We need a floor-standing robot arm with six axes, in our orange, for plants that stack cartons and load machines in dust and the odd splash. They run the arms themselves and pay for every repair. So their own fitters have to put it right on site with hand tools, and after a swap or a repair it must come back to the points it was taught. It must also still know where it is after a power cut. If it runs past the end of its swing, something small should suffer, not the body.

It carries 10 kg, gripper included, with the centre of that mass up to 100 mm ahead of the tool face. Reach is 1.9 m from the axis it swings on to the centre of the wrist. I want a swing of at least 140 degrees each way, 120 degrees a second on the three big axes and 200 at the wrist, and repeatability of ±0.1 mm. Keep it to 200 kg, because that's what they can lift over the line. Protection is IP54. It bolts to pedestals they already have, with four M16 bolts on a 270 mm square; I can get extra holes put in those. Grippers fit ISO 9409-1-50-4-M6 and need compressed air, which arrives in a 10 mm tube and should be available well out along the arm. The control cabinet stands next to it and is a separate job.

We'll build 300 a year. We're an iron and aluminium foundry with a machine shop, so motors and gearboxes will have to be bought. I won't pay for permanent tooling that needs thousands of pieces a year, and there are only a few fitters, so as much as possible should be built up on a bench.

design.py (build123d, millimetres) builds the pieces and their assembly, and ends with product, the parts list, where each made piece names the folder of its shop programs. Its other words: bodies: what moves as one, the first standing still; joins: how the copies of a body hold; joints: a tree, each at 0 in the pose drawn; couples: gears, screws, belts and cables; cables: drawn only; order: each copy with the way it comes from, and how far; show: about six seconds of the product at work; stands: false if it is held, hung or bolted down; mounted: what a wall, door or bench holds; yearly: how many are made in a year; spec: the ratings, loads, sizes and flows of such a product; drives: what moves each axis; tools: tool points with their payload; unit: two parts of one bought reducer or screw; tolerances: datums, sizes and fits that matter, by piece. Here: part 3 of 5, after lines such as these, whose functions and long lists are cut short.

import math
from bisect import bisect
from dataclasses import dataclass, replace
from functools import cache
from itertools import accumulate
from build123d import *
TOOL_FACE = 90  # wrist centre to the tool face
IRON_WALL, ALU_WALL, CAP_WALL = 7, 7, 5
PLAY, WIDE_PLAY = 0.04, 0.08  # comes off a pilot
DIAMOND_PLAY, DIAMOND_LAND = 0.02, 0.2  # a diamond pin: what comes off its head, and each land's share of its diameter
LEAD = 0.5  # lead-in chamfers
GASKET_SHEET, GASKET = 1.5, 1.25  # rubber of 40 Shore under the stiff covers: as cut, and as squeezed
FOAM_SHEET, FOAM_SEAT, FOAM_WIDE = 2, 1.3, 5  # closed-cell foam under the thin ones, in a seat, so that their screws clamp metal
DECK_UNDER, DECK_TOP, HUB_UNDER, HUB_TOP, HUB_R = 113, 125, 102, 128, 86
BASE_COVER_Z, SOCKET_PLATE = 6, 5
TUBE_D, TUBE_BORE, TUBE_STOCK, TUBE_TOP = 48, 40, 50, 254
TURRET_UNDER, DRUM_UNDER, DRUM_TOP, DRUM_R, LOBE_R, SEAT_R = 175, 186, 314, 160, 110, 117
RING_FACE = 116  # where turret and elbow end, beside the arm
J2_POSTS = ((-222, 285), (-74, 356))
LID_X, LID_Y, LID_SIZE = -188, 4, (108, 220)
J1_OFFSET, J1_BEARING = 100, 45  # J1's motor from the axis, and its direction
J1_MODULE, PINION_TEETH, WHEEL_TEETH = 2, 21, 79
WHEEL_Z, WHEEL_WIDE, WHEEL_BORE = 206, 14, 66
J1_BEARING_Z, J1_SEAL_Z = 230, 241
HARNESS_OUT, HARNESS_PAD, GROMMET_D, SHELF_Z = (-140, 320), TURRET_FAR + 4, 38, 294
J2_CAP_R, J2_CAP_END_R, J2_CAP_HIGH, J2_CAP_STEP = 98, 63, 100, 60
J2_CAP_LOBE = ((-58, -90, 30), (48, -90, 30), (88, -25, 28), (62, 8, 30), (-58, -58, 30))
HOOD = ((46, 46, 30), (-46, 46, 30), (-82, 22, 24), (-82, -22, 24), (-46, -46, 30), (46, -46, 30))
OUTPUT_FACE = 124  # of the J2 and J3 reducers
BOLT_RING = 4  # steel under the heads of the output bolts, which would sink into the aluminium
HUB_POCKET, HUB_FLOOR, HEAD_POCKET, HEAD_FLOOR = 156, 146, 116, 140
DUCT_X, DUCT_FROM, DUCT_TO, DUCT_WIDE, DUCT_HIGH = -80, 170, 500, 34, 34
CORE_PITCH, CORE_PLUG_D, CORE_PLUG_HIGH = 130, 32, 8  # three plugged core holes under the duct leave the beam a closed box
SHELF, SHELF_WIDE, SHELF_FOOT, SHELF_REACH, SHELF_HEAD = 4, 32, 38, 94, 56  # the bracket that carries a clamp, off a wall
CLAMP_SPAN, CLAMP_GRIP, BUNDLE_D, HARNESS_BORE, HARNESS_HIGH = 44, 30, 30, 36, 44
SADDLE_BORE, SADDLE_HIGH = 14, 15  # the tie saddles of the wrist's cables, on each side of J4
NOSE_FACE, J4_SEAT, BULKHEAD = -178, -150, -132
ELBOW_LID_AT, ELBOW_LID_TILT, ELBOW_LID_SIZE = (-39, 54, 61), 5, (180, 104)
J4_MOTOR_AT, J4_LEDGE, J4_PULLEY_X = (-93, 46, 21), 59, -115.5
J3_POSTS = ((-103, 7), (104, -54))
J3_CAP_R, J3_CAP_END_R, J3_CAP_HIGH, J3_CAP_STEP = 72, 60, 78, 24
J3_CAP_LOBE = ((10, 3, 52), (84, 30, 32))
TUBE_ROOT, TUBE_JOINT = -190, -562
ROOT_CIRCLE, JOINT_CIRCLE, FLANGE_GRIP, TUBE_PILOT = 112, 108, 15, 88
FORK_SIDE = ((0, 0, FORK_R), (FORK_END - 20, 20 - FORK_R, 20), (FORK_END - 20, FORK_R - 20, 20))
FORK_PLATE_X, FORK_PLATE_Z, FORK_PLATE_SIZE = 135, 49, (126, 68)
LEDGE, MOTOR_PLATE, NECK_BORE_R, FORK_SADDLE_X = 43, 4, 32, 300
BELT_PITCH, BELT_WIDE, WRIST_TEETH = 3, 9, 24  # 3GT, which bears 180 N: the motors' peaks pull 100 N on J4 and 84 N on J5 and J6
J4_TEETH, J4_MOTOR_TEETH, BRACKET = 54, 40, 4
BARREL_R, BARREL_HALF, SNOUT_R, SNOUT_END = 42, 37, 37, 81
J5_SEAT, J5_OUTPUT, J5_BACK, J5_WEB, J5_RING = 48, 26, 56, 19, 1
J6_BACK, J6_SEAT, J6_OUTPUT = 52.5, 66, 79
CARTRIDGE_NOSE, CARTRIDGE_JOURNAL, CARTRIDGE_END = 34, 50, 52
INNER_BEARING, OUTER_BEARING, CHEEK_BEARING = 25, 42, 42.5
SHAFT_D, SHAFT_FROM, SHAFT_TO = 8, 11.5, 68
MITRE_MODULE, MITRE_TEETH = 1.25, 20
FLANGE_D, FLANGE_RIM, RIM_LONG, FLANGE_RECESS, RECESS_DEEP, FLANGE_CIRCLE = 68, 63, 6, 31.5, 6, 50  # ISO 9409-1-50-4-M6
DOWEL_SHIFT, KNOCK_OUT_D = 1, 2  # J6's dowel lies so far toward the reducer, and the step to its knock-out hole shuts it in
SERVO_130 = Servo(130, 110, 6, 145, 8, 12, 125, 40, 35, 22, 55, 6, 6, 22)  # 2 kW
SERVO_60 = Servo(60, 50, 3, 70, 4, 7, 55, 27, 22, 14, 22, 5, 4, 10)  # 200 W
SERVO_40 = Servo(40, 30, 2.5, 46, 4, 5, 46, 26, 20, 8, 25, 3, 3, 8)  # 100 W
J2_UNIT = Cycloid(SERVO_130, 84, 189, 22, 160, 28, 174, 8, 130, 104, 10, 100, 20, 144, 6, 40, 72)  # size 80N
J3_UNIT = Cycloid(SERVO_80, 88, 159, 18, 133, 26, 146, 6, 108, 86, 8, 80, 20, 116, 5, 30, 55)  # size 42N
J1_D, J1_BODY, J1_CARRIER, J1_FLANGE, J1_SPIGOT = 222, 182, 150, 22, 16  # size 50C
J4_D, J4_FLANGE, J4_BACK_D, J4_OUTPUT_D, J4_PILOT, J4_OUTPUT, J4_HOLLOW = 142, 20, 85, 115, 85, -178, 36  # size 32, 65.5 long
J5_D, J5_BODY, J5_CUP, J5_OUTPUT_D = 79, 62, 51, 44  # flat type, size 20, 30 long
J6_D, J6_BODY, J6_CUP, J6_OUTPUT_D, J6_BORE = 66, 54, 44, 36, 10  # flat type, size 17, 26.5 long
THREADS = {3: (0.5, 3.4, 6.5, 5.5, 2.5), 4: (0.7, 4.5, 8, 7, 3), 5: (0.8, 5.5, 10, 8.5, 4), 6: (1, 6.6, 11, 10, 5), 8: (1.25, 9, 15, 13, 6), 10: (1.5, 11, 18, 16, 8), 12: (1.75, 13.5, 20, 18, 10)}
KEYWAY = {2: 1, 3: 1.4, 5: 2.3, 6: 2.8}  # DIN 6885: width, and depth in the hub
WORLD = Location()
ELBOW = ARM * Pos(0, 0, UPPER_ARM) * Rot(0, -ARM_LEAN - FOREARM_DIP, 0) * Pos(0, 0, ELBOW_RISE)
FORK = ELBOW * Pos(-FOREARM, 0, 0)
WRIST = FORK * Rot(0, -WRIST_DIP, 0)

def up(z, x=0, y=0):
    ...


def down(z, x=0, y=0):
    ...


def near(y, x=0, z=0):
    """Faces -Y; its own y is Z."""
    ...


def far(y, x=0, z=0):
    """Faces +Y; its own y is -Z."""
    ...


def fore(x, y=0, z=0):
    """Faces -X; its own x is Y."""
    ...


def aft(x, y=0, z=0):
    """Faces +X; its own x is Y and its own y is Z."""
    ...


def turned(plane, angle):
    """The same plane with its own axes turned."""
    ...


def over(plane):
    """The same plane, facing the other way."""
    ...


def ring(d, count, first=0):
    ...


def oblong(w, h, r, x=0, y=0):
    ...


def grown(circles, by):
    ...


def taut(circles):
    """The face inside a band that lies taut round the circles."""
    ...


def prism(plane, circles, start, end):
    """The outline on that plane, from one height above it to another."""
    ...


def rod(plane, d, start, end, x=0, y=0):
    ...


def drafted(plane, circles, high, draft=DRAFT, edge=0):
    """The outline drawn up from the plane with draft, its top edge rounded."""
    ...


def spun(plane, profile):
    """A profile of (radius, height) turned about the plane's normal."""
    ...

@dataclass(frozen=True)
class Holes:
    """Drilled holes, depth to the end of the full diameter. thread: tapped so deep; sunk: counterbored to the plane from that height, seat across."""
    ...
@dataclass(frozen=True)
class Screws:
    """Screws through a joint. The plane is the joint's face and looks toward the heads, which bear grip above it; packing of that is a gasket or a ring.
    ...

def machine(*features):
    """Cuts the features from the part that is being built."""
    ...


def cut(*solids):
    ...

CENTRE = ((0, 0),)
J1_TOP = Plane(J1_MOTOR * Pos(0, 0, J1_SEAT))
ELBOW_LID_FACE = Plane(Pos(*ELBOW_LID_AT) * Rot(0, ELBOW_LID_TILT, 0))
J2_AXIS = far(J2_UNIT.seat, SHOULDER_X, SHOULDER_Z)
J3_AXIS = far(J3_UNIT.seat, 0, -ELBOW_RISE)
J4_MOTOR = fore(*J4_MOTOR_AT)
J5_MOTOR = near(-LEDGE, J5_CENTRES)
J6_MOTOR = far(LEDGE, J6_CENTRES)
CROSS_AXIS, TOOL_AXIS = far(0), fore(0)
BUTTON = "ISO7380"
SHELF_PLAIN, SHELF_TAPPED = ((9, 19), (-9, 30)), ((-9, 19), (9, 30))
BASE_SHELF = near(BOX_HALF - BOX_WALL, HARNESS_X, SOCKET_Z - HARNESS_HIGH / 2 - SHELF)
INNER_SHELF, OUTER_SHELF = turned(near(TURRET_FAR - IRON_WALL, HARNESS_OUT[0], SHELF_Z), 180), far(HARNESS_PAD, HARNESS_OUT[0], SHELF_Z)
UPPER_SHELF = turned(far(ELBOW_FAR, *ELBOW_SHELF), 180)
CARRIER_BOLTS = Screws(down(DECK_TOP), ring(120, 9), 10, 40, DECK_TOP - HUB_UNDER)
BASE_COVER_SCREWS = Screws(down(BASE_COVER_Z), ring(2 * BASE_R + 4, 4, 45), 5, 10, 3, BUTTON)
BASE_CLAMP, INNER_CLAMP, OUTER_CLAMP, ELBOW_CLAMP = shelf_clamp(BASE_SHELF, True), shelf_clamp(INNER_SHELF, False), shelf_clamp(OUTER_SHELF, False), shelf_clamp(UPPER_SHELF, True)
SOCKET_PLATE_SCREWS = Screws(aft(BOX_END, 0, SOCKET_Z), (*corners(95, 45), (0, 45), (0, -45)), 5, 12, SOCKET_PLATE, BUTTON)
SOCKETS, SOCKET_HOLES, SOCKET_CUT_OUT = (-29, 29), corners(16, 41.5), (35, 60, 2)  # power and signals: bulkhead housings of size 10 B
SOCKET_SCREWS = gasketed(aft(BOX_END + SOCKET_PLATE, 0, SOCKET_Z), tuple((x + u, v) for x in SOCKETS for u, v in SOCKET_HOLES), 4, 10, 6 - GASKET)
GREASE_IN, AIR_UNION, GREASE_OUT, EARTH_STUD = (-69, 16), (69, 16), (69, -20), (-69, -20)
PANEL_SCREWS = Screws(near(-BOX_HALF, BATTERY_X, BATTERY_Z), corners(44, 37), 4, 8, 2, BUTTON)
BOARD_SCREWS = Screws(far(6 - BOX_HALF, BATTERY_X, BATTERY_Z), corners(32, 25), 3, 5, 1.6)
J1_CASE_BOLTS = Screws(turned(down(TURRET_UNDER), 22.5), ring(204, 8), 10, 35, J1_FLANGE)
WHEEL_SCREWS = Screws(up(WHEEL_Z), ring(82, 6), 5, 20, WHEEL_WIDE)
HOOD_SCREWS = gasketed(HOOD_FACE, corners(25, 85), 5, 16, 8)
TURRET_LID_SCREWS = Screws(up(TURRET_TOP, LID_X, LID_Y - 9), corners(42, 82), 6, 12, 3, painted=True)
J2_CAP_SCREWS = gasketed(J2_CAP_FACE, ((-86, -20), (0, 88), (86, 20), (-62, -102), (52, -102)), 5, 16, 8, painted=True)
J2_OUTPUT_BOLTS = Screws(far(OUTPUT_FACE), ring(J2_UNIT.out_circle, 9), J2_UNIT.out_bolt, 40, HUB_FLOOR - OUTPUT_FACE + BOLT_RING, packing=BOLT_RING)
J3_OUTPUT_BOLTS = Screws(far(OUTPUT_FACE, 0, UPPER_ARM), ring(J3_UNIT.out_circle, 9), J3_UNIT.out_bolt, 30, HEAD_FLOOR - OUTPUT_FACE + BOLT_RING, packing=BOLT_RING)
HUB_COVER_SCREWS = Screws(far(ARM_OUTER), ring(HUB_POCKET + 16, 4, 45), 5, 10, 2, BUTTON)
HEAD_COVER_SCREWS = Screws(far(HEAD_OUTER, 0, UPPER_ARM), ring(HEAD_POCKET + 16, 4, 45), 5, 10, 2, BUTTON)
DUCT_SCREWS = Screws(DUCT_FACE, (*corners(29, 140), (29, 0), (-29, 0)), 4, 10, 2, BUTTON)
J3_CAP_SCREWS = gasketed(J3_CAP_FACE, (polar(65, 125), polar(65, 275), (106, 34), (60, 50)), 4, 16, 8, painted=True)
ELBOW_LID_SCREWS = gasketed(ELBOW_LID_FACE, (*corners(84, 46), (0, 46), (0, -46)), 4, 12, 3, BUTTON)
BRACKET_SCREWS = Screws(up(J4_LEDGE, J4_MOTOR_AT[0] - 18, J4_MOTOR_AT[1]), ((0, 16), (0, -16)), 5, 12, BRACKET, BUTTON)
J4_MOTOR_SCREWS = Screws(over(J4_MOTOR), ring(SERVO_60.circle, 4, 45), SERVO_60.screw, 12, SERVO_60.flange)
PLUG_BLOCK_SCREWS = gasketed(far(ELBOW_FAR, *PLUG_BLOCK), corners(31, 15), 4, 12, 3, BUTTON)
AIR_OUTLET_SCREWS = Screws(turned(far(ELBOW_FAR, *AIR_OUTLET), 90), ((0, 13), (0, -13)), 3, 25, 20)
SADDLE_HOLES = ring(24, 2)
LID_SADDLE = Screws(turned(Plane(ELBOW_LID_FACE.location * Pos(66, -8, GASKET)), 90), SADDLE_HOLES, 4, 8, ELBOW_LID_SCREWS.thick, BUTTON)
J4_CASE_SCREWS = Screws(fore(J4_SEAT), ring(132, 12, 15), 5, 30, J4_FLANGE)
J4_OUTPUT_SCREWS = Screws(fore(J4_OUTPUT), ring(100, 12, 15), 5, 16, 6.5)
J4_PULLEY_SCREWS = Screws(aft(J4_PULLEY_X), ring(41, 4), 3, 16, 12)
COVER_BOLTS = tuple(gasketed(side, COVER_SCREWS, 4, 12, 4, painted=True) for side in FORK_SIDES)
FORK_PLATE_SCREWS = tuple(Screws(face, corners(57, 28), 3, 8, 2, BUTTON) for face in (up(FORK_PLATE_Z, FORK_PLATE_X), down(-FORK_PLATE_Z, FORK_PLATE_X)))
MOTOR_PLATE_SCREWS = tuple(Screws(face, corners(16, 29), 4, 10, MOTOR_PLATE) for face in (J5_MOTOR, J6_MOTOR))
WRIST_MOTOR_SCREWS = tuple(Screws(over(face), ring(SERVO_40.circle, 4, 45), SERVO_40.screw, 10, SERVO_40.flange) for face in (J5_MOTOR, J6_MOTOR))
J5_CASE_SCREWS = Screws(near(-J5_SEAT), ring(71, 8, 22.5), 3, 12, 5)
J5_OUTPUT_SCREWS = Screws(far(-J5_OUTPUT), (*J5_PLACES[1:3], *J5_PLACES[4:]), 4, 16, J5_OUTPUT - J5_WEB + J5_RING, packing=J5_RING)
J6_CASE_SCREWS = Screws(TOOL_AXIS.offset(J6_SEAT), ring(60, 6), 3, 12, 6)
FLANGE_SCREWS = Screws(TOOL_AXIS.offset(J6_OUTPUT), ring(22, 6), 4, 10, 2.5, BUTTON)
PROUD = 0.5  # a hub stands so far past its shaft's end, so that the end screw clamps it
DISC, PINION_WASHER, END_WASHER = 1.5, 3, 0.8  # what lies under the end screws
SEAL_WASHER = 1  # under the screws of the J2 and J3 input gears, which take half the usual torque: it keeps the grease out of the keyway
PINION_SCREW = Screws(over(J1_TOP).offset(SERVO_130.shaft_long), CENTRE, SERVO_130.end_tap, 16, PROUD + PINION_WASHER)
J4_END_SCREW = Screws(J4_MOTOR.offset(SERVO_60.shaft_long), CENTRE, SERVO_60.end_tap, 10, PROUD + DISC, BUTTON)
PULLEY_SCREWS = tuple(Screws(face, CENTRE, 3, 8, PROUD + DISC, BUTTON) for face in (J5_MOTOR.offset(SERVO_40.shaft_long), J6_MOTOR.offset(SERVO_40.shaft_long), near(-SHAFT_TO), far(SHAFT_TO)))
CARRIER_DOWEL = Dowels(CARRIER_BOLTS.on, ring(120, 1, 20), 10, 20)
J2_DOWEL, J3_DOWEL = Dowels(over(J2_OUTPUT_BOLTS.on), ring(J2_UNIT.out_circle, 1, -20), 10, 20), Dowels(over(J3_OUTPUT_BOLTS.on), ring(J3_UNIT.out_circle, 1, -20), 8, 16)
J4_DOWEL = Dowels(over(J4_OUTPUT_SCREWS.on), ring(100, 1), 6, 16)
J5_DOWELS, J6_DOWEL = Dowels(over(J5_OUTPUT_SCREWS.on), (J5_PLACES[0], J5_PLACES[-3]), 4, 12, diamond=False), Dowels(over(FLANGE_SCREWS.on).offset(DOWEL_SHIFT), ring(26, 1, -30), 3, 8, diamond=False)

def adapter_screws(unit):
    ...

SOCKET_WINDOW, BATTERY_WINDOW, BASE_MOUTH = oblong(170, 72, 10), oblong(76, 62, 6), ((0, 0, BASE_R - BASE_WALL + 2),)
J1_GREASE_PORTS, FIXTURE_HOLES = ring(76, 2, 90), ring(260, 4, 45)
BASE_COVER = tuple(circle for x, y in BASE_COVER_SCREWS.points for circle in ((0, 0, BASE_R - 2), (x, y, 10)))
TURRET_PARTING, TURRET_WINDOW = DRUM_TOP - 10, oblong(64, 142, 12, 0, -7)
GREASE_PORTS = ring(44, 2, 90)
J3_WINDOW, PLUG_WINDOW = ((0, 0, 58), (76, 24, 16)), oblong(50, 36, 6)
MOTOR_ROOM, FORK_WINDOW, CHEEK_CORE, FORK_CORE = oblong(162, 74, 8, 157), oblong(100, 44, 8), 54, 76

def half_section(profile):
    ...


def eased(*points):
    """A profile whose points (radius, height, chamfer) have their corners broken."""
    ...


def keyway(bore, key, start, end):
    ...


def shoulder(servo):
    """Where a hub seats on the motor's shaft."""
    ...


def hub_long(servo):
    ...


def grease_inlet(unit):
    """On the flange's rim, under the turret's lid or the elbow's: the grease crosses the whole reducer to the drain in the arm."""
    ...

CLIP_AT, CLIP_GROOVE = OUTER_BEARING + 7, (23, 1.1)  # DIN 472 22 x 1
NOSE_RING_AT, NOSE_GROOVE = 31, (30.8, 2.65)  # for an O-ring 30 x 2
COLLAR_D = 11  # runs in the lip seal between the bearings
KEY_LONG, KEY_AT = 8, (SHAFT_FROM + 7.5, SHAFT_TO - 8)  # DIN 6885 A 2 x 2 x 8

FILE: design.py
MITRE_SHAFT = eased((0, SHAFT_FROM), (SHAFT_D / 2, SHAFT_FROM, 0.3), (SHAFT_D / 2, INNER_BEARING + 7), (COLLAR_D / 2, INNER_BEARING + 7), (COLLAR_D / 2, OUTER_BEARING, 0.3), (SHAFT_D / 2, OUTER_BEARING), (SHAFT_D / 2, SHAFT_TO, 0.3), (0, SHAFT_TO))
SHAFT_ENDS = (Holes("end screw", down(SHAFT_FROM), CENTRE, 3, 9.5, 8), Holes("end screw", up(SHAFT_TO), CENTRE, 3, 9.5, 8))
KEY_FLOOR = SHAFT_D / 2 - 1.2


def make_mitre_shaft():
    with BuildPart() as shaft:
        revolve(half_section(MITRE_SHAFT))
        machine(*SHAFT_ENDS)
        with BuildSketch(aft(KEY_FLOOR)):
            with Locations(*((0, z) for z in KEY_AT)):
                SlotOverall(KEY_LONG, 2, rotation=90)
        extrude(amount=2, mode=Mode.SUBTRACT)
    return shaft.part


FLANGE_HIGH, FLANGE_BACK, FLANGE_BAND = TOOL_FACE - J6_OUTPUT, -3, SNOUT_END + 0.5 - J6_OUTPUT
TOOL_FLANGE = eased((0, 0), (J6_OUTPUT_D / 2, 0), (J6_OUTPUT_D / 2, FLANGE_BACK, LEAD), (J6_D / 2 - 0.5, FLANGE_BACK, LEAD), (J6_D / 2 - 0.5, FLANGE_BAND), (FLANGE_D / 2, FLANGE_BAND, 0.3), (FLANGE_D / 2, FLANGE_HIGH - RIM_LONG, 0.3),
                    (FLANGE_RIM / 2 - 0.01, FLANGE_HIGH - RIM_LONG), (FLANGE_RIM / 2 - 0.01, FLANGE_HIGH, LEAD), (FLANGE_RECESS / 2, FLANGE_HIGH, LEAD), (FLANGE_RECESS / 2, FLANGE_HIGH - RECESS_DEEP), (0, FLANGE_HIGH - RECESS_DEEP))
FLANGE_PIN_HOLE = Holes("output dowel", down(0), J6_DOWEL.points, J6_DOWEL.d, J6_DOWEL.length / 2 - DOWEL_SHIFT + 0.5, reamed=True)
FLANGE_KNOCK_OUT = Holes("knock-out hole", up(FLANGE_HIGH - RECESS_DEEP), tuple((x, -y) for x, y in J6_DOWEL.points), KNOCK_OUT_D, FLANGE_HIGH - RECESS_DEEP - FLANGE_PIN_HOLE.depth)
# The tool's holes are blind, so that nothing put into them reaches the reducer's screws.
TOOL_FLANGE_CUTS = (FLANGE_SCREWS.passing("output screws", FLANGE_HIGH - RECESS_DEEP - FLANGE_SCREWS.grip, Plane.XY), Holes("tool screws", up(FLANGE_HIGH), ring(FLANGE_CIRCLE, 4, 45), 6, 11, 9.5),
                    Holes("tool dowel", up(FLANGE_HIGH), ring(FLANGE_CIRCLE, 1, -90), 6, 8, reamed=True), FLANGE_PIN_HOLE, FLANGE_KNOCK_OUT)


def make_tool_flange():
    with BuildPart() as flange:
        revolve(half_section(TOOL_FLANGE))
        machine(*TOOL_FLANGE_CUTS)
    return flange.part


# ================================================================ Sheet pieces
def holes_for(screws, x=0, y=0):
    return [((u + x, v + y, THREADS[screws.d][1] / 2),) for u, v in screws.points]


def plate(thick, outline, *openings, drilled=()):
    with BuildPart() as sheet:
        with BuildSketch():
            add(taut(outline))
            add([taut(opening) for opening in openings], mode=Mode.SUBTRACT)
        extrude(amount=thick)
        machine(*drilled)
    return sheet.part


def foam_gasket(window):
    return plate(FOAM_SHEET, grown(window, FOAM_WIDE - 0.3), window)


def rubber_gasket(outline, window, screws):
    return plate(GASKET_SHEET, outline, window, *holes_for(screws))


def make_base_cover():
    return plate(BASE_COVER_SCREWS.grip, BASE_COVER, *holes_for(BASE_COVER_SCREWS))


def make_base_gasket():
    return foam_gasket(BASE_MOUTH)


SOCKET_OUTLINE = oblong(206, 106, 8)
SOCKET_PLATE_TAPS = (SOCKET_SCREWS.tapped("sockets", through=SOCKET_PLATE, on=up(SOCKET_PLATE)),)
AIR_THREAD, GREASE_THREAD, EARTH_THREAD = 20, 10, 6


def make_socket_plate():
    fittings = (((*at, d / 2 + 0.25),) for at, d in ((AIR_UNION, AIR_THREAD), (GREASE_IN, GREASE_THREAD), (GREASE_OUT, GREASE_THREAD), (EARTH_STUD, EARTH_THREAD)))
    return plate(SOCKET_PLATE, SOCKET_OUTLINE, *holes_for(SOCKET_PLATE_SCREWS), *(oblong(*SOCKET_CUT_OUT, x) for x in SOCKETS), *fittings, drilled=SOCKET_PLATE_TAPS)


def make_socket_gasket():
    return foam_gasket(SOCKET_WINDOW)


STANDOFF_D, PANEL_OUTLINE = 4.2, oblong(102, 88, 6)
STANDOFF_HOLES = Holes("standoffs", up(PANEL_SCREWS.grip), BOARD_SCREWS.points, STANDOFF_D, PANEL_SCREWS.grip + 1)  # drilled, as the clinch allows 0.08 over size


def make_battery_gasket():
    return foam_gasket(BATTERY_WINDOW)


def make_battery_panel():
    return plate(PANEL_SCREWS.grip, PANEL_OUTLINE, *holes_for(PANEL_SCREWS), drilled=(STANDOFF_HOLES,))


BOARD_SIZE, BOARD_PLUG, CELL_ROWS = (72, 58), (0, 22), (9, -9)
HOLDER_PEGS = tuple((side * 23.24, y - side * 6, 1.32) for y in CELL_ROWS for side in (1, -1))  # Keystone 2460


def make_battery_board():
    return plate(BOARD_SCREWS.grip, oblong(*BOARD_SIZE, 2), *(((x, y, 1.6),) for x, y in BOARD_SCREWS.points), *((peg,) for peg in HOLDER_PEGS))


def make_turret_lid():
    return plate(TURRET_LID_SCREWS.grip, oblong(*LID_SIZE, 8, 0, 9), *holes_for(TURRET_LID_SCREWS))


def make_turret_lid_gasket():
    return foam_gasket(TURRET_WINDOW)


def make_hood_gasket():
    body, (x, y) = grown(HOOD, -0.5), HOOD_SCREWS.points[0]
    ear = ((x + 12, y - 6, -3), (x, y, 8.5), (-x, y, 8.5), (-x - 12, y - 6, -3))
    return rubber_gasket((body[0], *ear, *body[1:5], *((-u, -v, r) for u, v, r in ear), body[5]), grown(HOOD, -CAP_WALL), HOOD_SCREWS)


def make_j2_cap_gasket():
    outline = ((0, 0, J2_CAP_R - 1), (-108, -52, -20), *grown(J2_CAP_LOBE[:3], -1), (117, 19, -20))
    square = oblong(142, 142, 25)
    return rubber_gasket(outline, (*square[:3], (-30, -88, 12), (30, -88, 12), square[3]), J2_CAP_SCREWS)


def make_j3_cap_gasket():
    return rubber_gasket(((0, 0, J3_CAP_R - 1), (87, -31, -20), *grown(J3_CAP_LOBE[1:], -1), (48, 79, -20)), J3_WINDOW, J3_CAP_SCREWS)


def bolt_ring(unit, bolts):
    wide = THREADS[bolts.d][1] / 2 + BOLT_RING + 0.5
    return plate(BOLT_RING, ((0, 0, unit.out_circle / 2 + wide),), ((0, 0, unit.out_circle / 2 - wide),), *holes_for(bolts))


def make_j2_bolt_ring():
    return bolt_ring(J2_UNIT, J2_OUTPUT_BOLTS)


def make_j3_bolt_ring():
    return bolt_ring(J3_UNIT, J3_OUTPUT_BOLTS)


def make_j5_bolt_ring():
    return plate(J5_RING, ((0, 0, CARTRIDGE_NOSE / 2 - 0.5),), ((0, 0, 8.5),), *holes_for(J5_OUTPUT_SCREWS))


def make_hub_cover():
    return plate(HUB_COVER_SCREWS.grip, ((0, 0, HUB_POCKET / 2 + 16),), *holes_for(HUB_COVER_SCREWS))


def make_head_cover():
    return plate(HEAD_COVER_SCREWS.grip, ((0, 0, HEAD_POCKET / 2 + 15),), *holes_for(HEAD_COVER_SCREWS))


def make_elbow_lid():
    return plate(ELBOW_LID_SCREWS.thick, oblong(*ELBOW_LID_SIZE, 8), *holes_for(ELBOW_LID_SCREWS), *holes_for(replace(LID_SADDLE, points=tuple(tuple((ELBOW_LID_FACE.location.inverse() * seat).position)[:2] for seat in LID_SADDLE.seats()))))


def make_elbow_lid_gasket():
    return rubber_gasket(grown(oblong(*ELBOW_LID_SIZE, 8), -0.5), oblong(164, 80, 6), ELBOW_LID_SCREWS)


def make_fork_plate():
    return plate(FORK_PLATE_SCREWS[0].grip, oblong(*FORK_PLATE_SIZE, 6), *holes_for(FORK_PLATE_SCREWS[0]))


def make_fork_plate_gasket():
    return foam_gasket(FORK_WINDOW)


def make_fork_gasket():
    return rubber_gasket(grown(FORK_SIDE, -0.5), ((0, 0, 36.5), (228, -28, 8), (228, 28, 8)), COVER_BOLTS[0])


TENSION = 2  # a motor slides so far each way
MOTOR_PLATE_TAPS = (WRIST_MOTOR_SCREWS[0].tapped("motor", through=MOTOR_PLATE, on=up(MOTOR_PLATE)),)


def make_motor_plate():
    return plate(MOTOR_PLATE, oblong(54, 71, 6), ((0, 0, SERVO_40.pilot / 2 + 0.2),), *(((x - TENSION, y, 2.25), (x + TENSION, y, 2.25)) for x, y in MOTOR_PLATE_SCREWS[0].points), drilled=MOTOR_PLATE_TAPS)


def make_pulley_disc():
    return plate(DISC, ((0, 0, MOTOR_PULLEY.rim),), *holes_for(PULLEY_SCREWS[0]))


def make_j4_pulley_washer():
    return plate(DISC, ((0, 0, J4_MOTOR_PULLEY.hub / 2),), *holes_for(J4_END_SCREW))


def make_pinion_washer():
    return plate(PINION_WASHER, ((0, 0, 15),), *holes_for(PINION_SCREW))


BRACKET_WIDE, BRACKET_DROP, BRACKET_FOOT = 60, 31, 26
BRACKET_UP = J4_LEDGE - J4_MOTOR_AT[2]

BRACKET_TAPS = (J4_MOTOR_SCREWS.tapped("motor", through=BRACKET, on=up(BRACKET)),)
BRACKET_SLOTS = tuple(((x - TENSION, BRACKET_SCREWS.on.origin.X - J4_MOTOR_AT[0], 2.75), (x + TENSION, BRACKET_SCREWS.on.origin.X - J4_MOTOR_AT[0], 2.75)) for _, x in BRACKET_SCREWS.points)


def make_j4_bracket():
    # The motor's face is z = 0 and the foot lies toward -Y
    t, top = BRACKET, -BRACKET_UP
    with BuildPart() as bracket:
        with BuildSketch(aft(-BRACKET_WIDE / 2)) as side:
            Polygon((BRACKET_DROP, 0), (BRACKET_DROP, t), (top, t), (top, BRACKET_FOOT), (top - t, BRACKET_FOOT), (top - t, 0), align=None)
            fillet(side.vertices().sort_by_distance((top, t, 0))[0], t)
            fillet(side.vertices().sort_by_distance((top - t, 0, 0))[0], 2 * t)
        extrude(amount=BRACKET_WIDE, dir=(1, 0, 0))
        Cylinder(SERVO_60.pilot / 2 + 0.2, 3 * t, mode=Mode.SUBTRACT)
        cut(*(prism(far(top), slot, -t - 1, 1) for slot in BRACKET_SLOTS))
        machine(*BRACKET_TAPS)
    return bracket.part


SHELF_TAPS = (Holes("foot", up(SHELF), SHELF_TAPPED, 6, SHELF + 4, SHELF + 2), Holes("clamp", near(0, 0, SHELF_REACH), ring(CLAMP_SPAN, 4), 5, SHELF + 4, SHELF + 2))
SHELF_HOLES = tuple(((x, y, THREADS[6][1] / 2),) for x, y in SHELF_PLAIN)


def make_clamp_bracket():
    # The wall is z = 0, and the foot lies along +Y
    t = SHELF
    with BuildPart() as bracket:
        with BuildSketch(aft(-SHELF_WIDE / 2)) as side:
            Polygon((0, 0), (SHELF_FOOT, 0), (SHELF_FOOT, t), (t, t), (t, SHELF_REACH), (0, SHELF_REACH), align=None)
            fillet(side.vertices().sort_by_distance((t, t, 0))[0], t)
            fillet(side.vertices().sort_by_distance((0, 0, 0))[0], 2 * t)
        extrude(amount=SHELF_WIDE, dir=(1, 0, 0))
        add(prism(far(0, 0, SHELF_REACH), oblong(SHELF_HEAD, SHELF_HEAD, 8), 0, t))
        cut(*(prism(Plane.XY, hole, -1, t + 1) for hole in SHELF_HOLES))
        machine(*SHELF_TAPS)
    return bracket.part


DUCT_BRIM, DUCT_LONG = 37, 290  # as long as the tumbler takes


def make_cable_duct():
    # A hat section along Y
    t, inner, long = DUCT_SCREWS.grip, DUCT_WIDE / 2, DUCT_LONG
    half = [(inner, DUCT_HIGH), (inner, 0), (DUCT_BRIM, 0), (DUCT_BRIM, t), (inner + t, t), (inner + t, DUCT_HIGH + t)]
    with BuildPart() as duct:
        with BuildSketch(near(long / 2)) as hat:
            Polygon(*half, *((-x, z) for x, z in reversed(half)), align=None)
            for (x, z), radius in ((half[0], t), (half[1], 2 * t), (half[4], t), (half[5], 2 * t)):
                fillet([hat.vertices().sort_by_distance((side * x, z, 0))[0] for side in (1, -1)], radius)
        extrude(amount=long, dir=(0, -1, 0))
        cut(*(prism(Plane.XY, hole, -1, t + 1) for hole in holes_for(DUCT_SCREWS)))
    return duct.part


def revolved(profile, *cuts):
    with BuildPart() as piece:
        revolve(half_section(profile))
        machine(*cuts)
    return piece.part


def annulus(bore, outside, start, end):
    return [(bore / 2, start), (outside / 2, start), (outside / 2, end), (bore / 2, end)]


def hexagon(flats, start, end):
    return Solid.extrude(up(start) * Face(Wire.make_polygon(ring(flats / math.cos(math.pi / 6), 6))), (0, 0, end - start))


@cache
def screw(head, d, length):
    pitch, _, _, across, key = THREADS[d]
    high, key = (0.55 * d, {3: 2, 4: 2.5, 5: 3}[d]) if head == BUTTON else (d, key)
    crown = [(0.95 * d, 0), (0.95 * d, 0.15 * high), (0.86 * d, 0.4 * high), (0.39 * d, high)] if head == BUTTON else [(across / 2, 0), (across / 2, 0.9 * d), (across / 2 - 0.1 * d, d)]
    with BuildPart() as piece:
        revolve(half_section([(0, -length), (d / 2 - 0.6 * pitch, -length), (d / 2, 0.6 * pitch - length), (d / 2, 0), *crown, (0, high)]))
        cut(hexagon(key, 0.45 * high, high))
    return piece.part


def bearing_rings(bore, outside, wide):
    """Inner and outer ring of a sealed ball bearing."""
    split = bore + 0.32 * (outside - bore)
    return revolved(annulus(bore, split, 0, wide)), revolved([(split / 2 + 0.05, 0.3), (outside / 2 - 0.16 * (outside - bore), 0.3), (outside / 2 - 0.16 * (outside - bore), 0), (outside / 2, 0), (outside / 2, wide),
                                                              (outside / 2 - 0.16 * (outside - bore), wide), (outside / 2 - 0.16 * (outside - bore), wide - 0.3), (split / 2 + 0.05, wide - 0.3)])


def lip_seal(shaft, outside, wide):
    r, big = shaft / 2, outside / 2
    return revolved([(r + 1, 0), (big, 0), (big, wide), (big - 1.5, wide), (big - 1.5, 1.5), (r + 2.5, 1.5), (r + 2, wide - 1), (r, wide - 1), (r, wide - 2.5), (r + 1, wide - 4)])


def seal_washer(screws):
    # A steel ring with a bonded rubber lip, as one body under its screw's head
    return screws.on.location * Pos(0, 0, screws.thick) * revolved(annulus(screws.d + 0.7, screws.d + 4, 0, SEAL_WASHER))


@dataclass(frozen=True)
class ORing:
    """Squeezed by about a fifth: in a face it lies under its plane, round a pilot its middle is the plane."""
    on: Plane
    bore: float
    cord: float
    round_pilot: bool = False

    def cutters(self):
        middle, wide = self.bore + self.cord, 1.4 * self.cord
        return [spun(self.on, annulus(self.bore, middle + self.cord, -wide / 2, wide / 2) if self.round_pilot else annulus(middle - wide, middle + wide, -0.8 * self.cord, 0.1))]

    def seated(self):
        return self.on.location * Pos(0, 0, 0 if self.round_pilot else -0.4 * self.cord) * Solid.make_torus((self.bore + self.cord) / 2, self.cord / 2)


def cycloid_rings(j, unit):
    return {f"{j} flange": ORing(down(-unit.back), unit.spigot + 6, 2.5), f"{j} case": ORing(up(-8), unit.body - 4, 2.5, True), f"{j} output": ORing(up(OUTPUT_FACE - unit.seat), 60, 2.5)}


O_RINGS = {  # each in the frame of its reducer or link
    "J1 case": ORing(up(TURRET_UNDER + J1_SPIGOT / 2), J1_BODY - 5, 3, True), "J1 output": ORing(down(DECK_TOP), 90, 2.5), "J1 motor": ORing(J1_TOP.offset(-SERVO_130.pilot_high), SERVO_130.pilot - 5, 2.5),
    **cycloid_rings("J2", J2_UNIT), **cycloid_rings("J3", J3_UNIT), "Root": ORing(aft(TUBE_ROOT - 3), TUBE_PILOT - 4, 2), "Joint": ORing(fore(TUBE_JOINT + 3), TUBE_PILOT - 4, 2),
    "J4 case": ORing(down(-J4_SEAT), 112, 2), "J5 case": ORing(up(J5_SEAT - 4.5), J5_BODY - 3, 2, True), "J5 output": ORing(down(J5_OUTPUT), 36, 1.5), "J6 case": ORing(up(J6_SEAT - 6), J6_BODY - 3, 2, True),
    "J6 output": ORing(up(J6_OUTPUT), 12, 1.5), "Cartridge": ORing(up(NOSE_RING_AT), 30, 2, True),
}


# ---------------------------------------------------------------- Servo motors
def servo_block(servo, start, end):
    """The frame's square, its corners cut back for the screw heads."""
    back = servo.circle / 2 - THREADS[servo.screw][3] / 2 - 0.8
    return prism(Plane.XY, oblong(servo.frame, servo.frame, 1), start, end) & prism(turned(Plane.XY, 45), oblong(2 * back, 2 * back, 1), start, end)


def servo_sockets(servo):
    """The middles of the power socket and the encoder socket, on the +Y side."""
    y, x = (servo.frame + servo.socket) / 2, 0.7 * servo.socket * (servo.frame > 40)
    return Vector(-x, y, servo.socket / 2 + 1 - servo.stator), Vector(x, y, -servo.stator - servo.brake - servo.encoder / 2)


def servo_socket(servo, which):
    at, size = servo_sockets(servo)[which], servo.socket
    return prism(far(at.Y, at.X, at.Z), oblong(size, size, size / 5), -size / 2 - 0.16 * servo.frame * which - 1, size / 2)


def servo_end(servo):
    return Holes("end screw", up(servo.shaft_long), CENTRE, servo.end_tap, 3 * servo.end_tap + 2, 3 * servo.end_tap)


@cache
def servo_parts(servo):
    """Stator in its frame, rotor, brake and encoder."""
    core, journal, brake_end = 0.52 * servo.frame, servo.shaft + 3, -servo.stator - servo.brake
    with BuildPart() as stator:
        add(prism(Plane.XY, oblong(servo.frame, servo.frame, 0.18 * servo.frame if servo.frame > 60 else 3.5), -servo.flange, 0))
        add([servo_block(servo, -servo.stator, -servo.flange), rod(Plane.XY, servo.pilot - PLAY, 0, servo.pilot_high), servo_socket(servo, 0)])
        cut(rod(Plane.XY, journal + 0.1, -servo.stator, 10), rod(Plane.XY, core + 1, 5 - servo.stator, -servo.flange - 3))
        cut(*(rod(Plane.XY, THREADS[servo.screw][1], -servo.flange, 0, x, y) for x, y in ring(servo.circle, 4, 45)))
    with BuildPart() as rotor:
        r, disc = servo.shaft / 2 - 0.005, -servo.stator - servo.brake / 2
        revolve(half_section([(0, brake_end - 6), (journal / 2, brake_end - 6), (journal / 2, disc - 2), (core / 2, disc - 2), (core / 2, disc + 2), (journal / 2, disc + 2), (journal / 2, 5.5 - servo.stator), (core / 2, 5.5 - servo.stator),
                              (core / 2, -servo.flange - 3.5), (journal / 2, -servo.flange - 3.5), (journal / 2, shoulder(servo)), (r, shoulder(servo)), (r, servo.shaft_long - LEAD), (r - LEAD, servo.shaft_long), (0, servo.shaft_long)]))
        add(Solid.make_box(r + KEYWAY[servo.key] - 0.2, servo.key - 0.02, 0.55 * servo.shaft_long, up(0.38 * servo.shaft_long, 0, 0.01 - servo.key / 2)))
        machine(servo_end(servo))
    with BuildPart() as brake:
        add(servo_block(servo, brake_end, -servo.stator))
        cut(rod(Plane.XY, journal + 0.5, brake_end, -servo.stator), rod(Plane.XY, core + 2, disc - 2.3, disc + 2.3))
    with BuildPart() as encoder:
        add(drafted(down(brake_end), ((0, 0, 0.38 * servo.frame),), servo.encoder, 2, 0.05 * servo.frame))
        add(servo_socket(servo, 1))
        cut(rod(Plane.XY, core, brake_end - 8, brake_end))
    return stator.part, rotor.part, brake.part, encoder.part


# ---------------------------------------------------------------- Cycloidal reducers
J1_HUB, J1_BORE = 70, 52
J1_JOURNAL = 60.01  # k5, in the inner ring of the 6812
J1_CARRIER_TAPS = (CARRIER_BOLTS.tapped("base", on=down(DECK_TOP)),)
J1_HUB_TAPS = (WHEEL_SCREWS.tapped("wheel", through=8),)


def j1_reducer_parts():
    """Carrier, case and input hub, in the robot's frame."""
    top, flange, inner, body = TURRET_UNDER + J1_SPIGOT, TURRET_UNDER - J1_FLANGE, J1_CARRIER / 2 + 0.2, J1_BODY / 2 - WIDE_PLAY / 2
    carrier = revolved(eased((J1_BORE / 2, DECK_TOP), (J1_CARRIER / 2 - PLAY / 2, DECK_TOP, LEAD), (J1_CARRIER / 2 - PLAY / 2, flange), (inner + 6, flange), (inner + 6, TURRET_UNDER), (J1_CARRIER / 2, TURRET_UNDER), (J1_CARRIER / 2, top - 2),
                             (J1_HUB / 2 + 0.1, top - 2), (J1_HUB / 2 + 0.1, top - 21), (J1_BORE / 2, top - 21)), *J1_CARRIER_TAPS, Holes("grease ways", down(DECK_TOP), J1_GREASE_PORTS, 4, top - DECK_TOP), O_RINGS["J1 output"],
                       CARRIER_DOWEL.seated("dowel"))
    case = revolved(eased((inner, DECK_TOP + 6), (body, DECK_TOP + 6), (body, flange), (J1_D / 2, flange), (J1_D / 2, TURRET_UNDER), (body, TURRET_UNDER),
                          (body, top, 1), (inner, top), (inner, TURRET_UNDER + 0.1), (inner + 6.1, TURRET_UNDER + 0.1), (inner + 6.1, flange - 0.1), (inner, flange - 0.1)), J1_CASE_BOLTS.passing("turret"), O_RINGS["J1 case"])
    hub = revolved(eased((J1_BORE / 2, top - 20.9), (J1_HUB / 2, top - 20.9), (J1_HUB / 2, WHEEL_Z - 8), (48, WHEEL_Z - 8), (48, WHEEL_Z), (WHEEL_BORE / 2 - PLAY / 2, WHEEL_Z), (WHEEL_BORE / 2 - PLAY / 2, J1_BEARING_Z),
                         (J1_JOURNAL / 2, J1_BEARING_Z), (J1_JOURNAL / 2, J1_BEARING_Z + 10, LEAD), (J1_BORE / 2, J1_BEARING_Z + 10)), *J1_HUB_TAPS)
    return carrier, case, hub


def cycloid_taps(unit):
    """The tapped holes of the case and of the carrier."""
    bolts = J2_OUTPUT_BOLTS if unit is J2_UNIT else J3_OUTPUT_BOLTS
    return adapter_screws(unit).tapped("motor flange"), bolts.tapped("arm", on=up(OUTPUT_FACE - unit.seat))


def cycloid_parts(j, unit):
    """Case, carrier and input gear."""
    servo, out, face = unit.servo, OUTPUT_FACE - unit.seat, -unit.back - unit.adapter
    body, inner, stem = unit.body / 2 - PLAY / 2, unit.carrier / 2 + 0.2, 0.31 * unit.hub
    case = revolved(eased((unit.spigot / 2, -unit.back), (body, -unit.back, 1), (body, 0), (unit.d / 2, 0), (unit.d / 2, unit.flange),
                          (body, unit.flange), (body, out - 6), (inner, out - 6), (inner, unit.flange - 1.9), (inner + 5, unit.flange - 1.9), (inner + 5, 1.9), (inner, 1.9), (inner, 7 - unit.back), (unit.spigot / 2, 7 - unit.back)),
                    cycloid_taps(unit)[0], Screws(Plane.XY, ring(unit.circle, 12, 15), unit.bolt, 0, unit.flange).passing("housing"), O_RINGS[f"{j} flange"], O_RINGS[f"{j} case"])
    step = face + servo.shaft_long + 3
    carrier = revolved(eased((unit.hub / 2 + 0.5, 8 - unit.back), (inner - 0.2, 8 - unit.back), (inner - 0.2, 2), (inner + 4.9, 2), (inner + 4.9, unit.flange - 2), (unit.carrier / 2 - PLAY / 2, unit.flange - 2), (unit.carrier / 2 - PLAY / 2, out, LEAD),
                             (stem + 0.3, out), (stem + 0.3, step + 1), (unit.hub / 2 + 0.5, step + 1)), cycloid_taps(unit)[1], Holes("grease ways", up(out), GREASE_PORTS, 5, out + unit.back), O_RINGS[f"{j} output"],
                       (J2_DOWEL if unit is J2_UNIT else J3_DOWEL).entered("dowel", up(out)))
    with BuildPart() as gear:
        revolve(half_section(eased((servo.shaft / 2, face + shoulder(servo), 0.3), (unit.hub / 2, face + shoulder(servo), LEAD), (unit.hub / 2, step), (stem, step), (stem, face + unit.gear_long), (THREADS[servo.end_tap][1] / 2, face + unit.gear_long),
                                   (THREADS[servo.end_tap][1] / 2, face + servo.shaft_long + PROUD), (servo.shaft / 2, face + servo.shaft_long + PROUD))))
        cut(keyway(servo.shaft, servo.key, face, face + servo.shaft_long))
    return case, carrier, gear.part


# ---------------------------------------------------------------- Strain-wave reducers: case, output with its flexspline, input with its wave generator
J4_TAPS = J4_OUTPUT_SCREWS.tapped("flange", on=up(-J4_OUTPUT)), J4_PULLEY_SCREWS.tapped("pulley", through=6, on=down(-J4_PULLEY_X))
J5_TAPS = J5_OUTPUT_SCREWS.tapped("wrist", on=down(J5_OUTPUT)), SHAFT_ENDS[1]
J6_TAPS = (FLANGE_SCREWS.tapped("tool flange", through=8, on=up(J6_OUTPUT)),)


def j4_reducer_parts():
    seat, out, back, r, cup, tube = -J4_SEAT, -J4_OUTPUT, -J4_PULLEY_X, J4_OUTPUT_D / 2, J4_BACK_D / 2 - 3, J4_HOLLOW / 2 + 4
    case = revolved(eased((tube + 0.1, seat - 28), (J4_BACK_D / 2, seat - 28, LEAD), (J4_BACK_D / 2, seat), (J4_D / 2 - PLAY / 2, seat, LEAD), (J4_D / 2 - PLAY / 2, seat + J4_FLANGE), (r + 0.1, seat + J4_FLANGE), (r + 0.1, seat + 15.1),
                          (r + 2.6, seat + 15.1), (r + 2.6, seat + 6.9), (r + 0.1, seat + 6.9), (r + 0.1, seat + 3.9), (cup + 0.1, seat + 3.9), (cup + 0.1, seat - 20), (tube + 0.1, seat - 20)),
                    J4_CASE_SCREWS.passing("elbow", on=up(seat)), O_RINGS["J4 case"])
    output = revolved(eased((cup - 1, seat - 18), (cup, seat - 18), (cup, seat + 4), (r, seat + 4), (r, seat + 7), (r + 2.5, seat + 7), (r + 2.5, seat + 15), (r, seat + 15), (r, out, LEAD), (J4_PILOT / 2 - PLAY / 2, out),
                            (J4_PILOT / 2 - PLAY / 2, out + 2.5, LEAD), (J4_HOLLOW / 2, out + 2.5), (J4_HOLLOW / 2, out - 2), (tube + 0.1, out - 2), (tube + 0.1, seat + 14), (cup - 1, seat + 14)), J4_TAPS[0], J4_DOWEL.entered("dowel", up(out)))
    wave = revolved(eased((J4_HOLLOW / 2, back, 0.3), (J4_PULLEY.rim, back), (J4_PULLEY.rim, back + 6), (tube, back + 6), (tube, seat - 18), (cup - 1.2, seat - 18), (cup - 1.2, seat - 6), (tube, seat - 6), (tube, out - 2.2), (J4_HOLLOW / 2, out - 2.2)), J4_TAPS[1])
    return case, output, wave


def j5_reducer_parts():
    r, cup, hub = J5_OUTPUT_D / 2 - PLAY / 2, J5_CUP / 2, SHAFT_TO + PROUD - WRIST_PULLEY.long
    case = revolved(eased((cup + 0.1, 32), (J5_BODY / 2 - PLAY / 2, 32, LEAD), (J5_BODY / 2 - PLAY / 2, J5_SEAT), (J5_D / 2, J5_SEAT), (J5_D / 2, J5_SEAT + 5), (J5_BODY / 2, J5_SEAT + 5), (J5_BODY / 2, J5_BACK, LEAD), (7.1, J5_BACK), (7.1, 46.1),
                          (cup + 0.1, 46.1), (cup + 0.1, 39.1), (cup + 2.6, 39.1), (cup + 2.6, 33.9), (cup + 0.1, 33.9)), J5_CASE_SCREWS.passing("fork", on=up(J5_SEAT)), O_RINGS["J5 case"])
    output = revolved(eased((0, J5_OUTPUT), (r, J5_OUTPUT, LEAD), (r, 32.1), (cup, 32.1), (cup, 34), (cup + 2.5, 34), (cup + 2.5, 39), (cup, 39), (cup, 46), (cup - 1, 46), (cup - 1, 40.5), (0, 40.5)),
                      J5_TAPS[0], O_RINGS["J5 output"], J5_DOWELS.entered("dowels", down(J5_OUTPUT)))
    with BuildPart() as wave:
        revolve(half_section(eased((0, 40.7), (cup - 1.2, 40.7), (cup - 1.2, 45.9), (7, 45.9), (7, hub), (SHAFT_D / 2 - 0.005, hub), (SHAFT_D / 2 - 0.005, SHAFT_TO, 0.3), (0, SHAFT_TO))))
        add(Solid.make_box(SHAFT_D / 2 + 0.8, 1.98, KEY_LONG, up(KEY_AT[1] - KEY_LONG / 2, 0, -0.99)))
        machine(J5_TAPS[1])
    return case, output, wave.part


def j6_reducer_parts():
    r, cup, end = J6_OUTPUT_D / 2 - PLAY / 2, J6_CUP / 2, SHAFT_TO + PROUD
    case = revolved(eased((cup + 0.1, J6_BACK), (J6_BODY / 2 - PLAY / 2, J6_BACK, LEAD), (J6_BODY / 2 - PLAY / 2, J6_SEAT), (J6_D / 2, J6_SEAT), (J6_D / 2, J6_SEAT + 6), (cup + 0.1, J6_SEAT + 6), (cup + 0.1, 69.1), (cup + 2.6, 69.1), (cup + 2.6, 63.9), (cup + 0.1, 63.9)),
                    J6_CASE_SCREWS.passing("wrist", on=up(J6_SEAT)), O_RINGS["J6 case"])
    output = revolved(eased((cup - 1, J6_BACK + 1), (cup, J6_BACK + 1), (cup, 64), (cup + 2.5, 64), (cup + 2.5, 69), (cup, 69), (cup, 72.5), (r, 72.5), (r, J6_OUTPUT, LEAD), (J6_BORE / 2, J6_OUTPUT), (J6_BORE / 2, 71), (cup - 1, 71)),
                      *J6_TAPS, O_RINGS["J6 output"], J6_DOWEL.entered("dowel", up(J6_OUTPUT)))
    with BuildPart() as wave:
        revolve(half_section(eased((SHAFT_D / 2 + 0.005, CLIP_AT, 0.3), (6.2, CLIP_AT), (6.2, J6_BACK + 1.5), (cup - 1.2, J6_BACK + 1.5), (cup - 1.2, J6_BACK + 8), (7, J6_BACK + 8), (7, end), (SHAFT_D / 2 + 0.005, end))))
        cut(keyway(SHAFT_D, 2, CLIP_AT, end))
    return case, output, wave.part


# ---------------------------------------------------------------- Wrist gearing and belts
GROOVE_R, GROOVE_DEEP, TEETH_WIDE, PULLEY_RIM = 0.85, 1.14, 10.5, 2.5  # 3GT


@dataclass(frozen=True)
class Pulley:
    """A hobbed catalogue pulley. The hub's end is z = 0, then come one flange and the teeth. The other flange is a disc on the shaft's end, or the J4 reducer's hub; the J4 motor's pulley has none, and slides into its belt."""
    teeth: int
    long: float
    hub: float
    bore: float
    key: int = 0

    @property
    def tip(self):
        return round(self.teeth * BELT_PITCH / math.tau - 0.38, 2)

    @property
    def rim(self):
        return round(self.tip + PULLEY_RIM)


MOTOR_PULLEY = Pulley(WRIST_TEETH, hub_long(SERVO_40), 16, SERVO_40.shaft, SERVO_40.key)
WRIST_PULLEY = Pulley(WRIST_TEETH, SHAFT_TO + PROUD - CLIP_AT, 12.4, SHAFT_D, 2)
J4_MOTOR_PULLEY = Pulley(J4_MOTOR_TEETH, hub_long(SERVO_60), 24, SERVO_60.shaft, SERVO_60.key)
J4_PULLEY = Pulley(J4_TEETH, J4_PULLEY_SCREWS.grip, 52, 30)


def pulley(size):
    """Keyed to its shaft, or screwed to the J4 reducer with a spigot in its hollow."""
    teeth, bore, floor = size.long - TEETH_WIDE, size.bore / 2, size.tip - GROOVE_DEEP + GROOVE_R
    with BuildPart() as wheel:
        with BuildSketch(up(teeth)):
            Circle(size.tip)
            with PolarLocations(floor + 1, size.teeth):
                SlotCenterToCenter(2, 2 * GROOVE_R, mode=Mode.SUBTRACT)
        extrude(amount=TEETH_WIDE)
        add([rod(Plane.XY, size.hub, 0, teeth), rod(Plane.XY, 2 * size.rim, teeth - DISC, teeth)])
        if size.key:
            cut(keyway(size.bore, size.key, -1, size.long + 1))
        else:
            add(rod(Plane.XY, J4_HOLLOW - PLAY, size.long, size.long + 3))
            machine(J4_PULLEY_SCREWS.passing("screws", on=Plane.XY))
        cut(rod(Plane.XY, 2 * bore, -1, size.long + 4))
    return wheel.part


def mitre_gear():
    """Straight teeth on cones whose apex is the origin; the first tooth is on +X."""
    m, pitch, front, lean = MITRE_MODULE, MITRE_MODULE * MITRE_TEETH / 2, 0.69, math.sqrt(0.5)
    virtual, angle = pitch / lean, math.radians(20)
    involute = lambda a: math.tan(a) - a
    half = lambda r: (math.pi * m / 2 - 0.16) / (2 * virtual) + involute(angle) - involute(math.acos(min(virtual * math.cos(angle) / r, 1)))
    flank = [(r * math.cos(half(r)) - virtual, r * math.sin(half(r))) for r in (virtual + m * k for k in (-1.6, -0.85, -0.4, 0.1, 0.55, 1))]
    heel = [Vector(pitch + u * lean, side * v, pitch - u * lean) for side in (1, -1) for u, v in flank[::side]]
    tooth = Solid.make_loft([Wire.make_polygon([p * k for p in heel]) for k in (0.995, front + 0.005)], ruled=True)
    root = (pitch - 1.25 * m * lean, pitch + 1.25 * m * lean)
    with BuildPart() as gear:
        revolve(half_section([(SHAFT_D / 2 + 0.005, SHAFT_FROM - PROUD), (2 * pitch * front - SHAFT_FROM + PROUD, SHAFT_FROM - PROUD), (root[0] * front, root[1] * front), root, (10, 2 * pitch - 10), (10, INNER_BEARING - 2),
                              (6.2, INNER_BEARING - 2), (6.2, INNER_BEARING), (SHAFT_D / 2 + 0.005, INNER_BEARING)]))
        add([tooth.rotate(Axis.Z, 360 * k / MITRE_TEETH) for k in range(MITRE_TEETH)])
        cut(keyway(SHAFT_D, 2, 0, INNER_BEARING))
    return gear.part


def belt(first, second, x, y=0):
    # A toothed belt as its back, with one pulley on the origin and the other at x, y
    inner = ((0, 0, first.tip), (x, y, second.tip))
    with BuildPart() as band:
        with BuildSketch(up(-BELT_WIDE / 2)):
            add(taut(grown(inner, 1.2)))
            add(taut(inner), mode=Mode.SUBTRACT)
        extrude(amount=BELT_WIDE)
    return band.part


def parallel_key():
    return prism(aft(KEY_FLOOR), ((0, 1 - KEY_LONG / 2, 1), (0, KEY_LONG / 2 - 1, 1)), 0, 2)


def circlip():
    with BuildPart() as clip:
        revolve(half_section(annulus(18.5, CLIP_GROOVE[0], 0, 1)))
        with Locations((11, 0, 0)):
            Box(6, 5, 3, mode=Mode.SUBTRACT)
    return clip.part


# ---------------------------------------------------------------- Fittings
def lifting_eye():
    """DIN 580 M10."""
    with BuildPart() as eye:
        revolve(half_section([(0, -17), (5, -17), (5, 0), (12.5, 0), (12.5, 3), (7, 9), (0, 9)]))
        with Locations((0, 0, 22.5)):
            Torus(17.5, 5, rotation=(90, 0, 0))
    return eye.part


def grease_fitting(nipple):
    with BuildPart() as fitting:
        revolve(half_section([(0, -6), (3, -6), (3, 0), *([(2, 4), (2, 6), (3.2, 7.5), (3.2, 9), (2, 11), (0, 11)] if nipple else [(0, 0)])]))
        add(hexagon(8, 0, 4))
    return fitting.part


def grease_union():
    with BuildPart() as union:
        add([rod(Plane.XY, 6, -6, 0), hexagon(10, 0, UNION_HIGH)])
        cut(rod(Plane.XY, 3, -6, UNION_HIGH))
    return union.part


def socket_plug(d):
    with BuildPart() as plug:
        add(rod(Plane.XY, d, -d, 0))
        cut(hexagon(d / 2, -d / 2, 0))
    return plug.part


@cache
def dowel(d, length, diamond):
    """m6, so that it is tight in its reamed hole. A diamond head is f7 over its lands, which look along Y, and lets its hole stray 0.07 along X."""
    shank, head, land = d / 2 + 0.006, (d - DIAMOND_PLAY) / 2, DIAMOND_LAND * d / 2
    if not diamond:
        return revolved(eased((0, 0), (shank, 0, d / 10), (shank, length, d / 10), (0, length)))
    with BuildPart() as pin:
        revolve(half_section(eased((0, 0), (shank, 0, d / 10), (shank, length / 2), (head, length / 2), (head, length, d / 10), (0, length))))
        with BuildSketch(up(length / 2)):
            Circle(d)
            waist = land + math.sqrt(head ** 2 - land ** 2) * math.tan(math.pi / 6)
            Polygon((waist, 0), (0, waist * math.sqrt(3)), (-waist, 0), (0, -waist * math.sqrt(3)), align=None, mode=Mode.SUBTRACT)
        extrude(amount=length, mode=Mode.SUBTRACT)
    return pin.part


def core_plug():
    r = CORE_PLUG_D / 2 + 0.045
    return revolved(eased((0, 0), (r, 0, 1), (r, CORE_PLUG_HIGH), (r - 1, CORE_PLUG_HIGH), (r - 1, 1, 0.5), (0, 1)))


def buffer(post, outside, long):
    """A sleeve that grips its post under the head."""
    return revolved(annulus(post - 0.5, outside, 1, long - 4))


def standoff():
    return revolved([(0, 0), (STANDOFF_D / 2, 0), (STANDOFF_D / 2, 8), (0, 8)], STANDOFF_TAP)


UNION_HIGH, SOCKET_INSIDE, FITTING_INSIDE, FITTING_OUTSIDE = 14, 22, 20, 14
STANDOFF_TAP, GREASE_TAP = Holes("board", up(8), CENTRE, 3, 5, 4.5), Holes("port", up(FITTING_OUTSIDE), CENTRE, 6, 9, 8)
SOCKET_FLANGE = oblong(43, 93, 4)


def heavy_socket():
    """A bulkhead housing with its insert and locking lever."""
    with BuildPart() as socket:
        add([prism(Plane.XY, SOCKET_FLANGE, 0, SOCKET_SCREWS.thick), prism(Plane.XY, oblong(41, 73, 4), 0, 29), prism(Plane.XY, grown(oblong(*SOCKET_CUT_OUT), -0.5), -SOCKET_INSIDE, 0), prism(Plane.XY, oblong(51, 12, 2), 14, 24)])
        cut(prism(Plane.XY, oblong(35, 66, 2), 12, 29), *(rod(Plane.XY, 4.5, 0, 6, x, y) for x, y in SOCKET_HOLES))
    return socket.part


def socket_seal():
    return rubber_gasket(SOCKET_FLANGE, oblong(*SOCKET_CUT_OUT), replace(SOCKET_SCREWS, points=SOCKET_HOLES))


def bulkhead(d, flats, bore=0, *cuts):
    """A fitting with a hexagon on the plate and a thread through it."""
    with BuildPart() as fitting:
        add([rod(Plane.XY, d, -FITTING_INSIDE, FITTING_OUTSIDE), hexagon(flats, 0, 5)])
        if bore:
            cut(rod(Plane.XY, bore, -FITTING_INSIDE, FITTING_OUTSIDE))
        machine(*cuts)
    return fitting.part


def nut(d, flats, high):
    with BuildPart() as piece:
        add(hexagon(flats, 0, high))
        cut(rod(Plane.XY, d, 0, high))
    return piece.part


TRUNKS = ((15, 7, 0), (12, -6, 5.8), (10, -6, -6))  # power, signals and air: diameter, and place in the bundle


def tube_bush():
    """Its rounded mouth keeps the lines off the steel tube's edge."""
    with BuildPart() as bush:
        revolve(half_section(eased((HARNESS_BORE / 2, -10, 1), (TUBE_BORE / 2, -10, LEAD), (TUBE_BORE / 2, 0), (TUBE_D / 2 - 0.5, 0), (TUBE_D / 2 - 0.5, 6), (HARNESS_BORE / 2, 6))))
        fillet(bush.edges().filter_by(GeomType.CIRCLE).group_by(Axis.Z)[-1].sort_by(SortBy.RADIUS)[0], 5)
    return bush.part


def grommet():
    r = GROMMET_D / 2
    with BuildPart() as piece:
        revolve(half_section([(0, -14), (r + 1, -14), (r + 1, -11.2), (r, -11.2), (r, 0), (r + 3, 0), (r + 3, 3), (0, 3)]))
        cut(*(rod(Plane.XY, d, -14, 3, u, v) for d, u, v in TRUNKS))
    return piece.part


def clamp_block(bore, wide, high):
    """Its two screws draw the jaws and their liner onto the lines, which run along Y."""
    with BuildPart() as clamp:
        add(prism(Plane.XY, oblong(SHELF_HEAD, wide, 2), 0, high))
        cut(rod(near(0, 0, high / 2), bore, -wide, wide))
        machine(BASE_CLAMP.passing("screws", high - CLAMP_GRIP + 1, Plane.XY))
    return clamp.part


SADDLE_TAPS = Holes("inserts", Plane.XY, SADDLE_HOLES, 4, 7, 7)


def tie_saddle():
    """It hangs under its face, and its strap is drawn tight round the lines, which run along X."""
    middle = aft(0, 0, -SADDLE_HIGH)
    with BuildPart() as saddle:
        add([prism(Plane.XY, oblong(32, 10, 2), SADDLE_BORE / 2 - SADDLE_HIGH, 0), rod(middle, SADDLE_BORE + 4, -4, 4)])
        cut(rod(middle, SADDLE_BORE, -5, 5))
        machine(SADDLE_TAPS)
    return saddle.part


PLUG_INSIDE, PLUG_OUTSIDE, PLUG_FLANGE, OUTLET_HIGH = 16, 10, oblong(72, 44, 6), 34


def plug_block():
    with BuildPart() as block:
        add([prism(Plane.XY, PLUG_FLANGE, 0, PLUG_BLOCK_SCREWS.thick), prism(Plane.XY, grown(PLUG_WINDOW, -1.5), -PLUG_INSIDE, PLUG_OUTSIDE)])
        machine(PLUG_BLOCK_SCREWS.passing("screws", on=Plane.XY))
    return block.part


def air_outlet():
    """An elbow union: the air line comes in along Z, and the user's tube leaves toward -X."""
    side = fore(0, 0, AIR_OUTLET_SCREWS.grip / 2)
    with BuildPart() as union:
        add([prism(Plane.XY, oblong(20, 34, 3), 0, AIR_OUTLET_SCREWS.grip), rod(Plane.XY, 18, 0, OUTLET_HIGH), rod(side, 18, 0, 28)])
        cut(rod(Plane.XY, 8, 5, OUTLET_HIGH), rod(side, 7, 0, 28), rod(side, 10, 14, 28))
        machine(AIR_OUTLET_SCREWS.passing("screws", on=Plane.XY))
    return union.part


# ================================================================ Where each copy stands
def on(frame, plane, z=0, angle=0):
    return frame * plane.location * Pos(0, 0, z) * Rot(0, 0, angle)


J2_REDUCER, J3_REDUCER = on(WORLD, J2_AXIS), on(ELBOW, J3_AXIS)
J4_REDUCER, J5_REDUCER, J6_REDUCER = on(ELBOW, fore(0)), on(FORK, near(0)), on(WRIST, TOOL_AXIS)
J1_SERVO = on(WORLD, over(J1_TOP), angle=90)
J2_SERVO = J2_REDUCER * Pos(0, 0, -J2_UNIT.back - J2_UNIT.adapter)
J3_SERVO = J3_REDUCER * Pos(0, 0, -J3_UNIT.back - J3_UNIT.adapter) * Rot(0, 0, 180)
J4_SERVO, J5_SERVO, J6_SERVO = on(ELBOW, J4_MOTOR), on(FORK, J5_MOTOR, angle=-90), on(FORK, J6_MOTOR, angle=-90)
CROSS_SHAFT, TOOL_SHAFT = on(WRIST, CROSS_AXIS), on(WRIST, TOOL_AXIS, angle=180 / MITRE_TEETH)
WHEEL_TURN = J1_BEARING + 180 / WHEEL_TEETH - 90 * PINION_TEETH / WHEEL_TEETH  # meshes with the pinion, whose key lies across the line of centres
SOCKET_FACE = SOCKET_SCREWS.on.location
BELT_AT = SHAFT_TO + PROUD - TEETH_WIDE / 2

SHELVES = (BASE_SHELF.location, INNER_SHELF.location, OUTER_SHELF.location, on(ELBOW, UPPER_SHELF))
POSTS = (*(on(WORLD, far(RING_FACE, *at)) for at in J2_POSTS), *(on(ELBOW, far(RING_FACE, *at)) for at in J3_POSTS))
GREASE_INLETS = tuple(on(reducer * Pos(0, 0, -unit.back), grease_inlet(unit)) for reducer, unit in ((J2_REDUCER, J2_UNIT), (J3_REDUCER, J3_UNIT)))


def laid(across, *stations):
    """The cross-sections of a bundle along its way, each on its body: Z is the heading, and X is carried on without twist."""
    sections, across, last = [], Vector(across), None
    for body, frame, point, heading in stations:
        ahead = ((frame * Pos(*heading)).position - frame.position).normalized()
        across -= (last + ahead) * (across.dot(ahead) / (1 + last.dot(ahead))) if last else Vector()
        sections.append((body, Plane((frame * Pos(*point)).position, across, ahead).location))
        last = ahead
    return sections
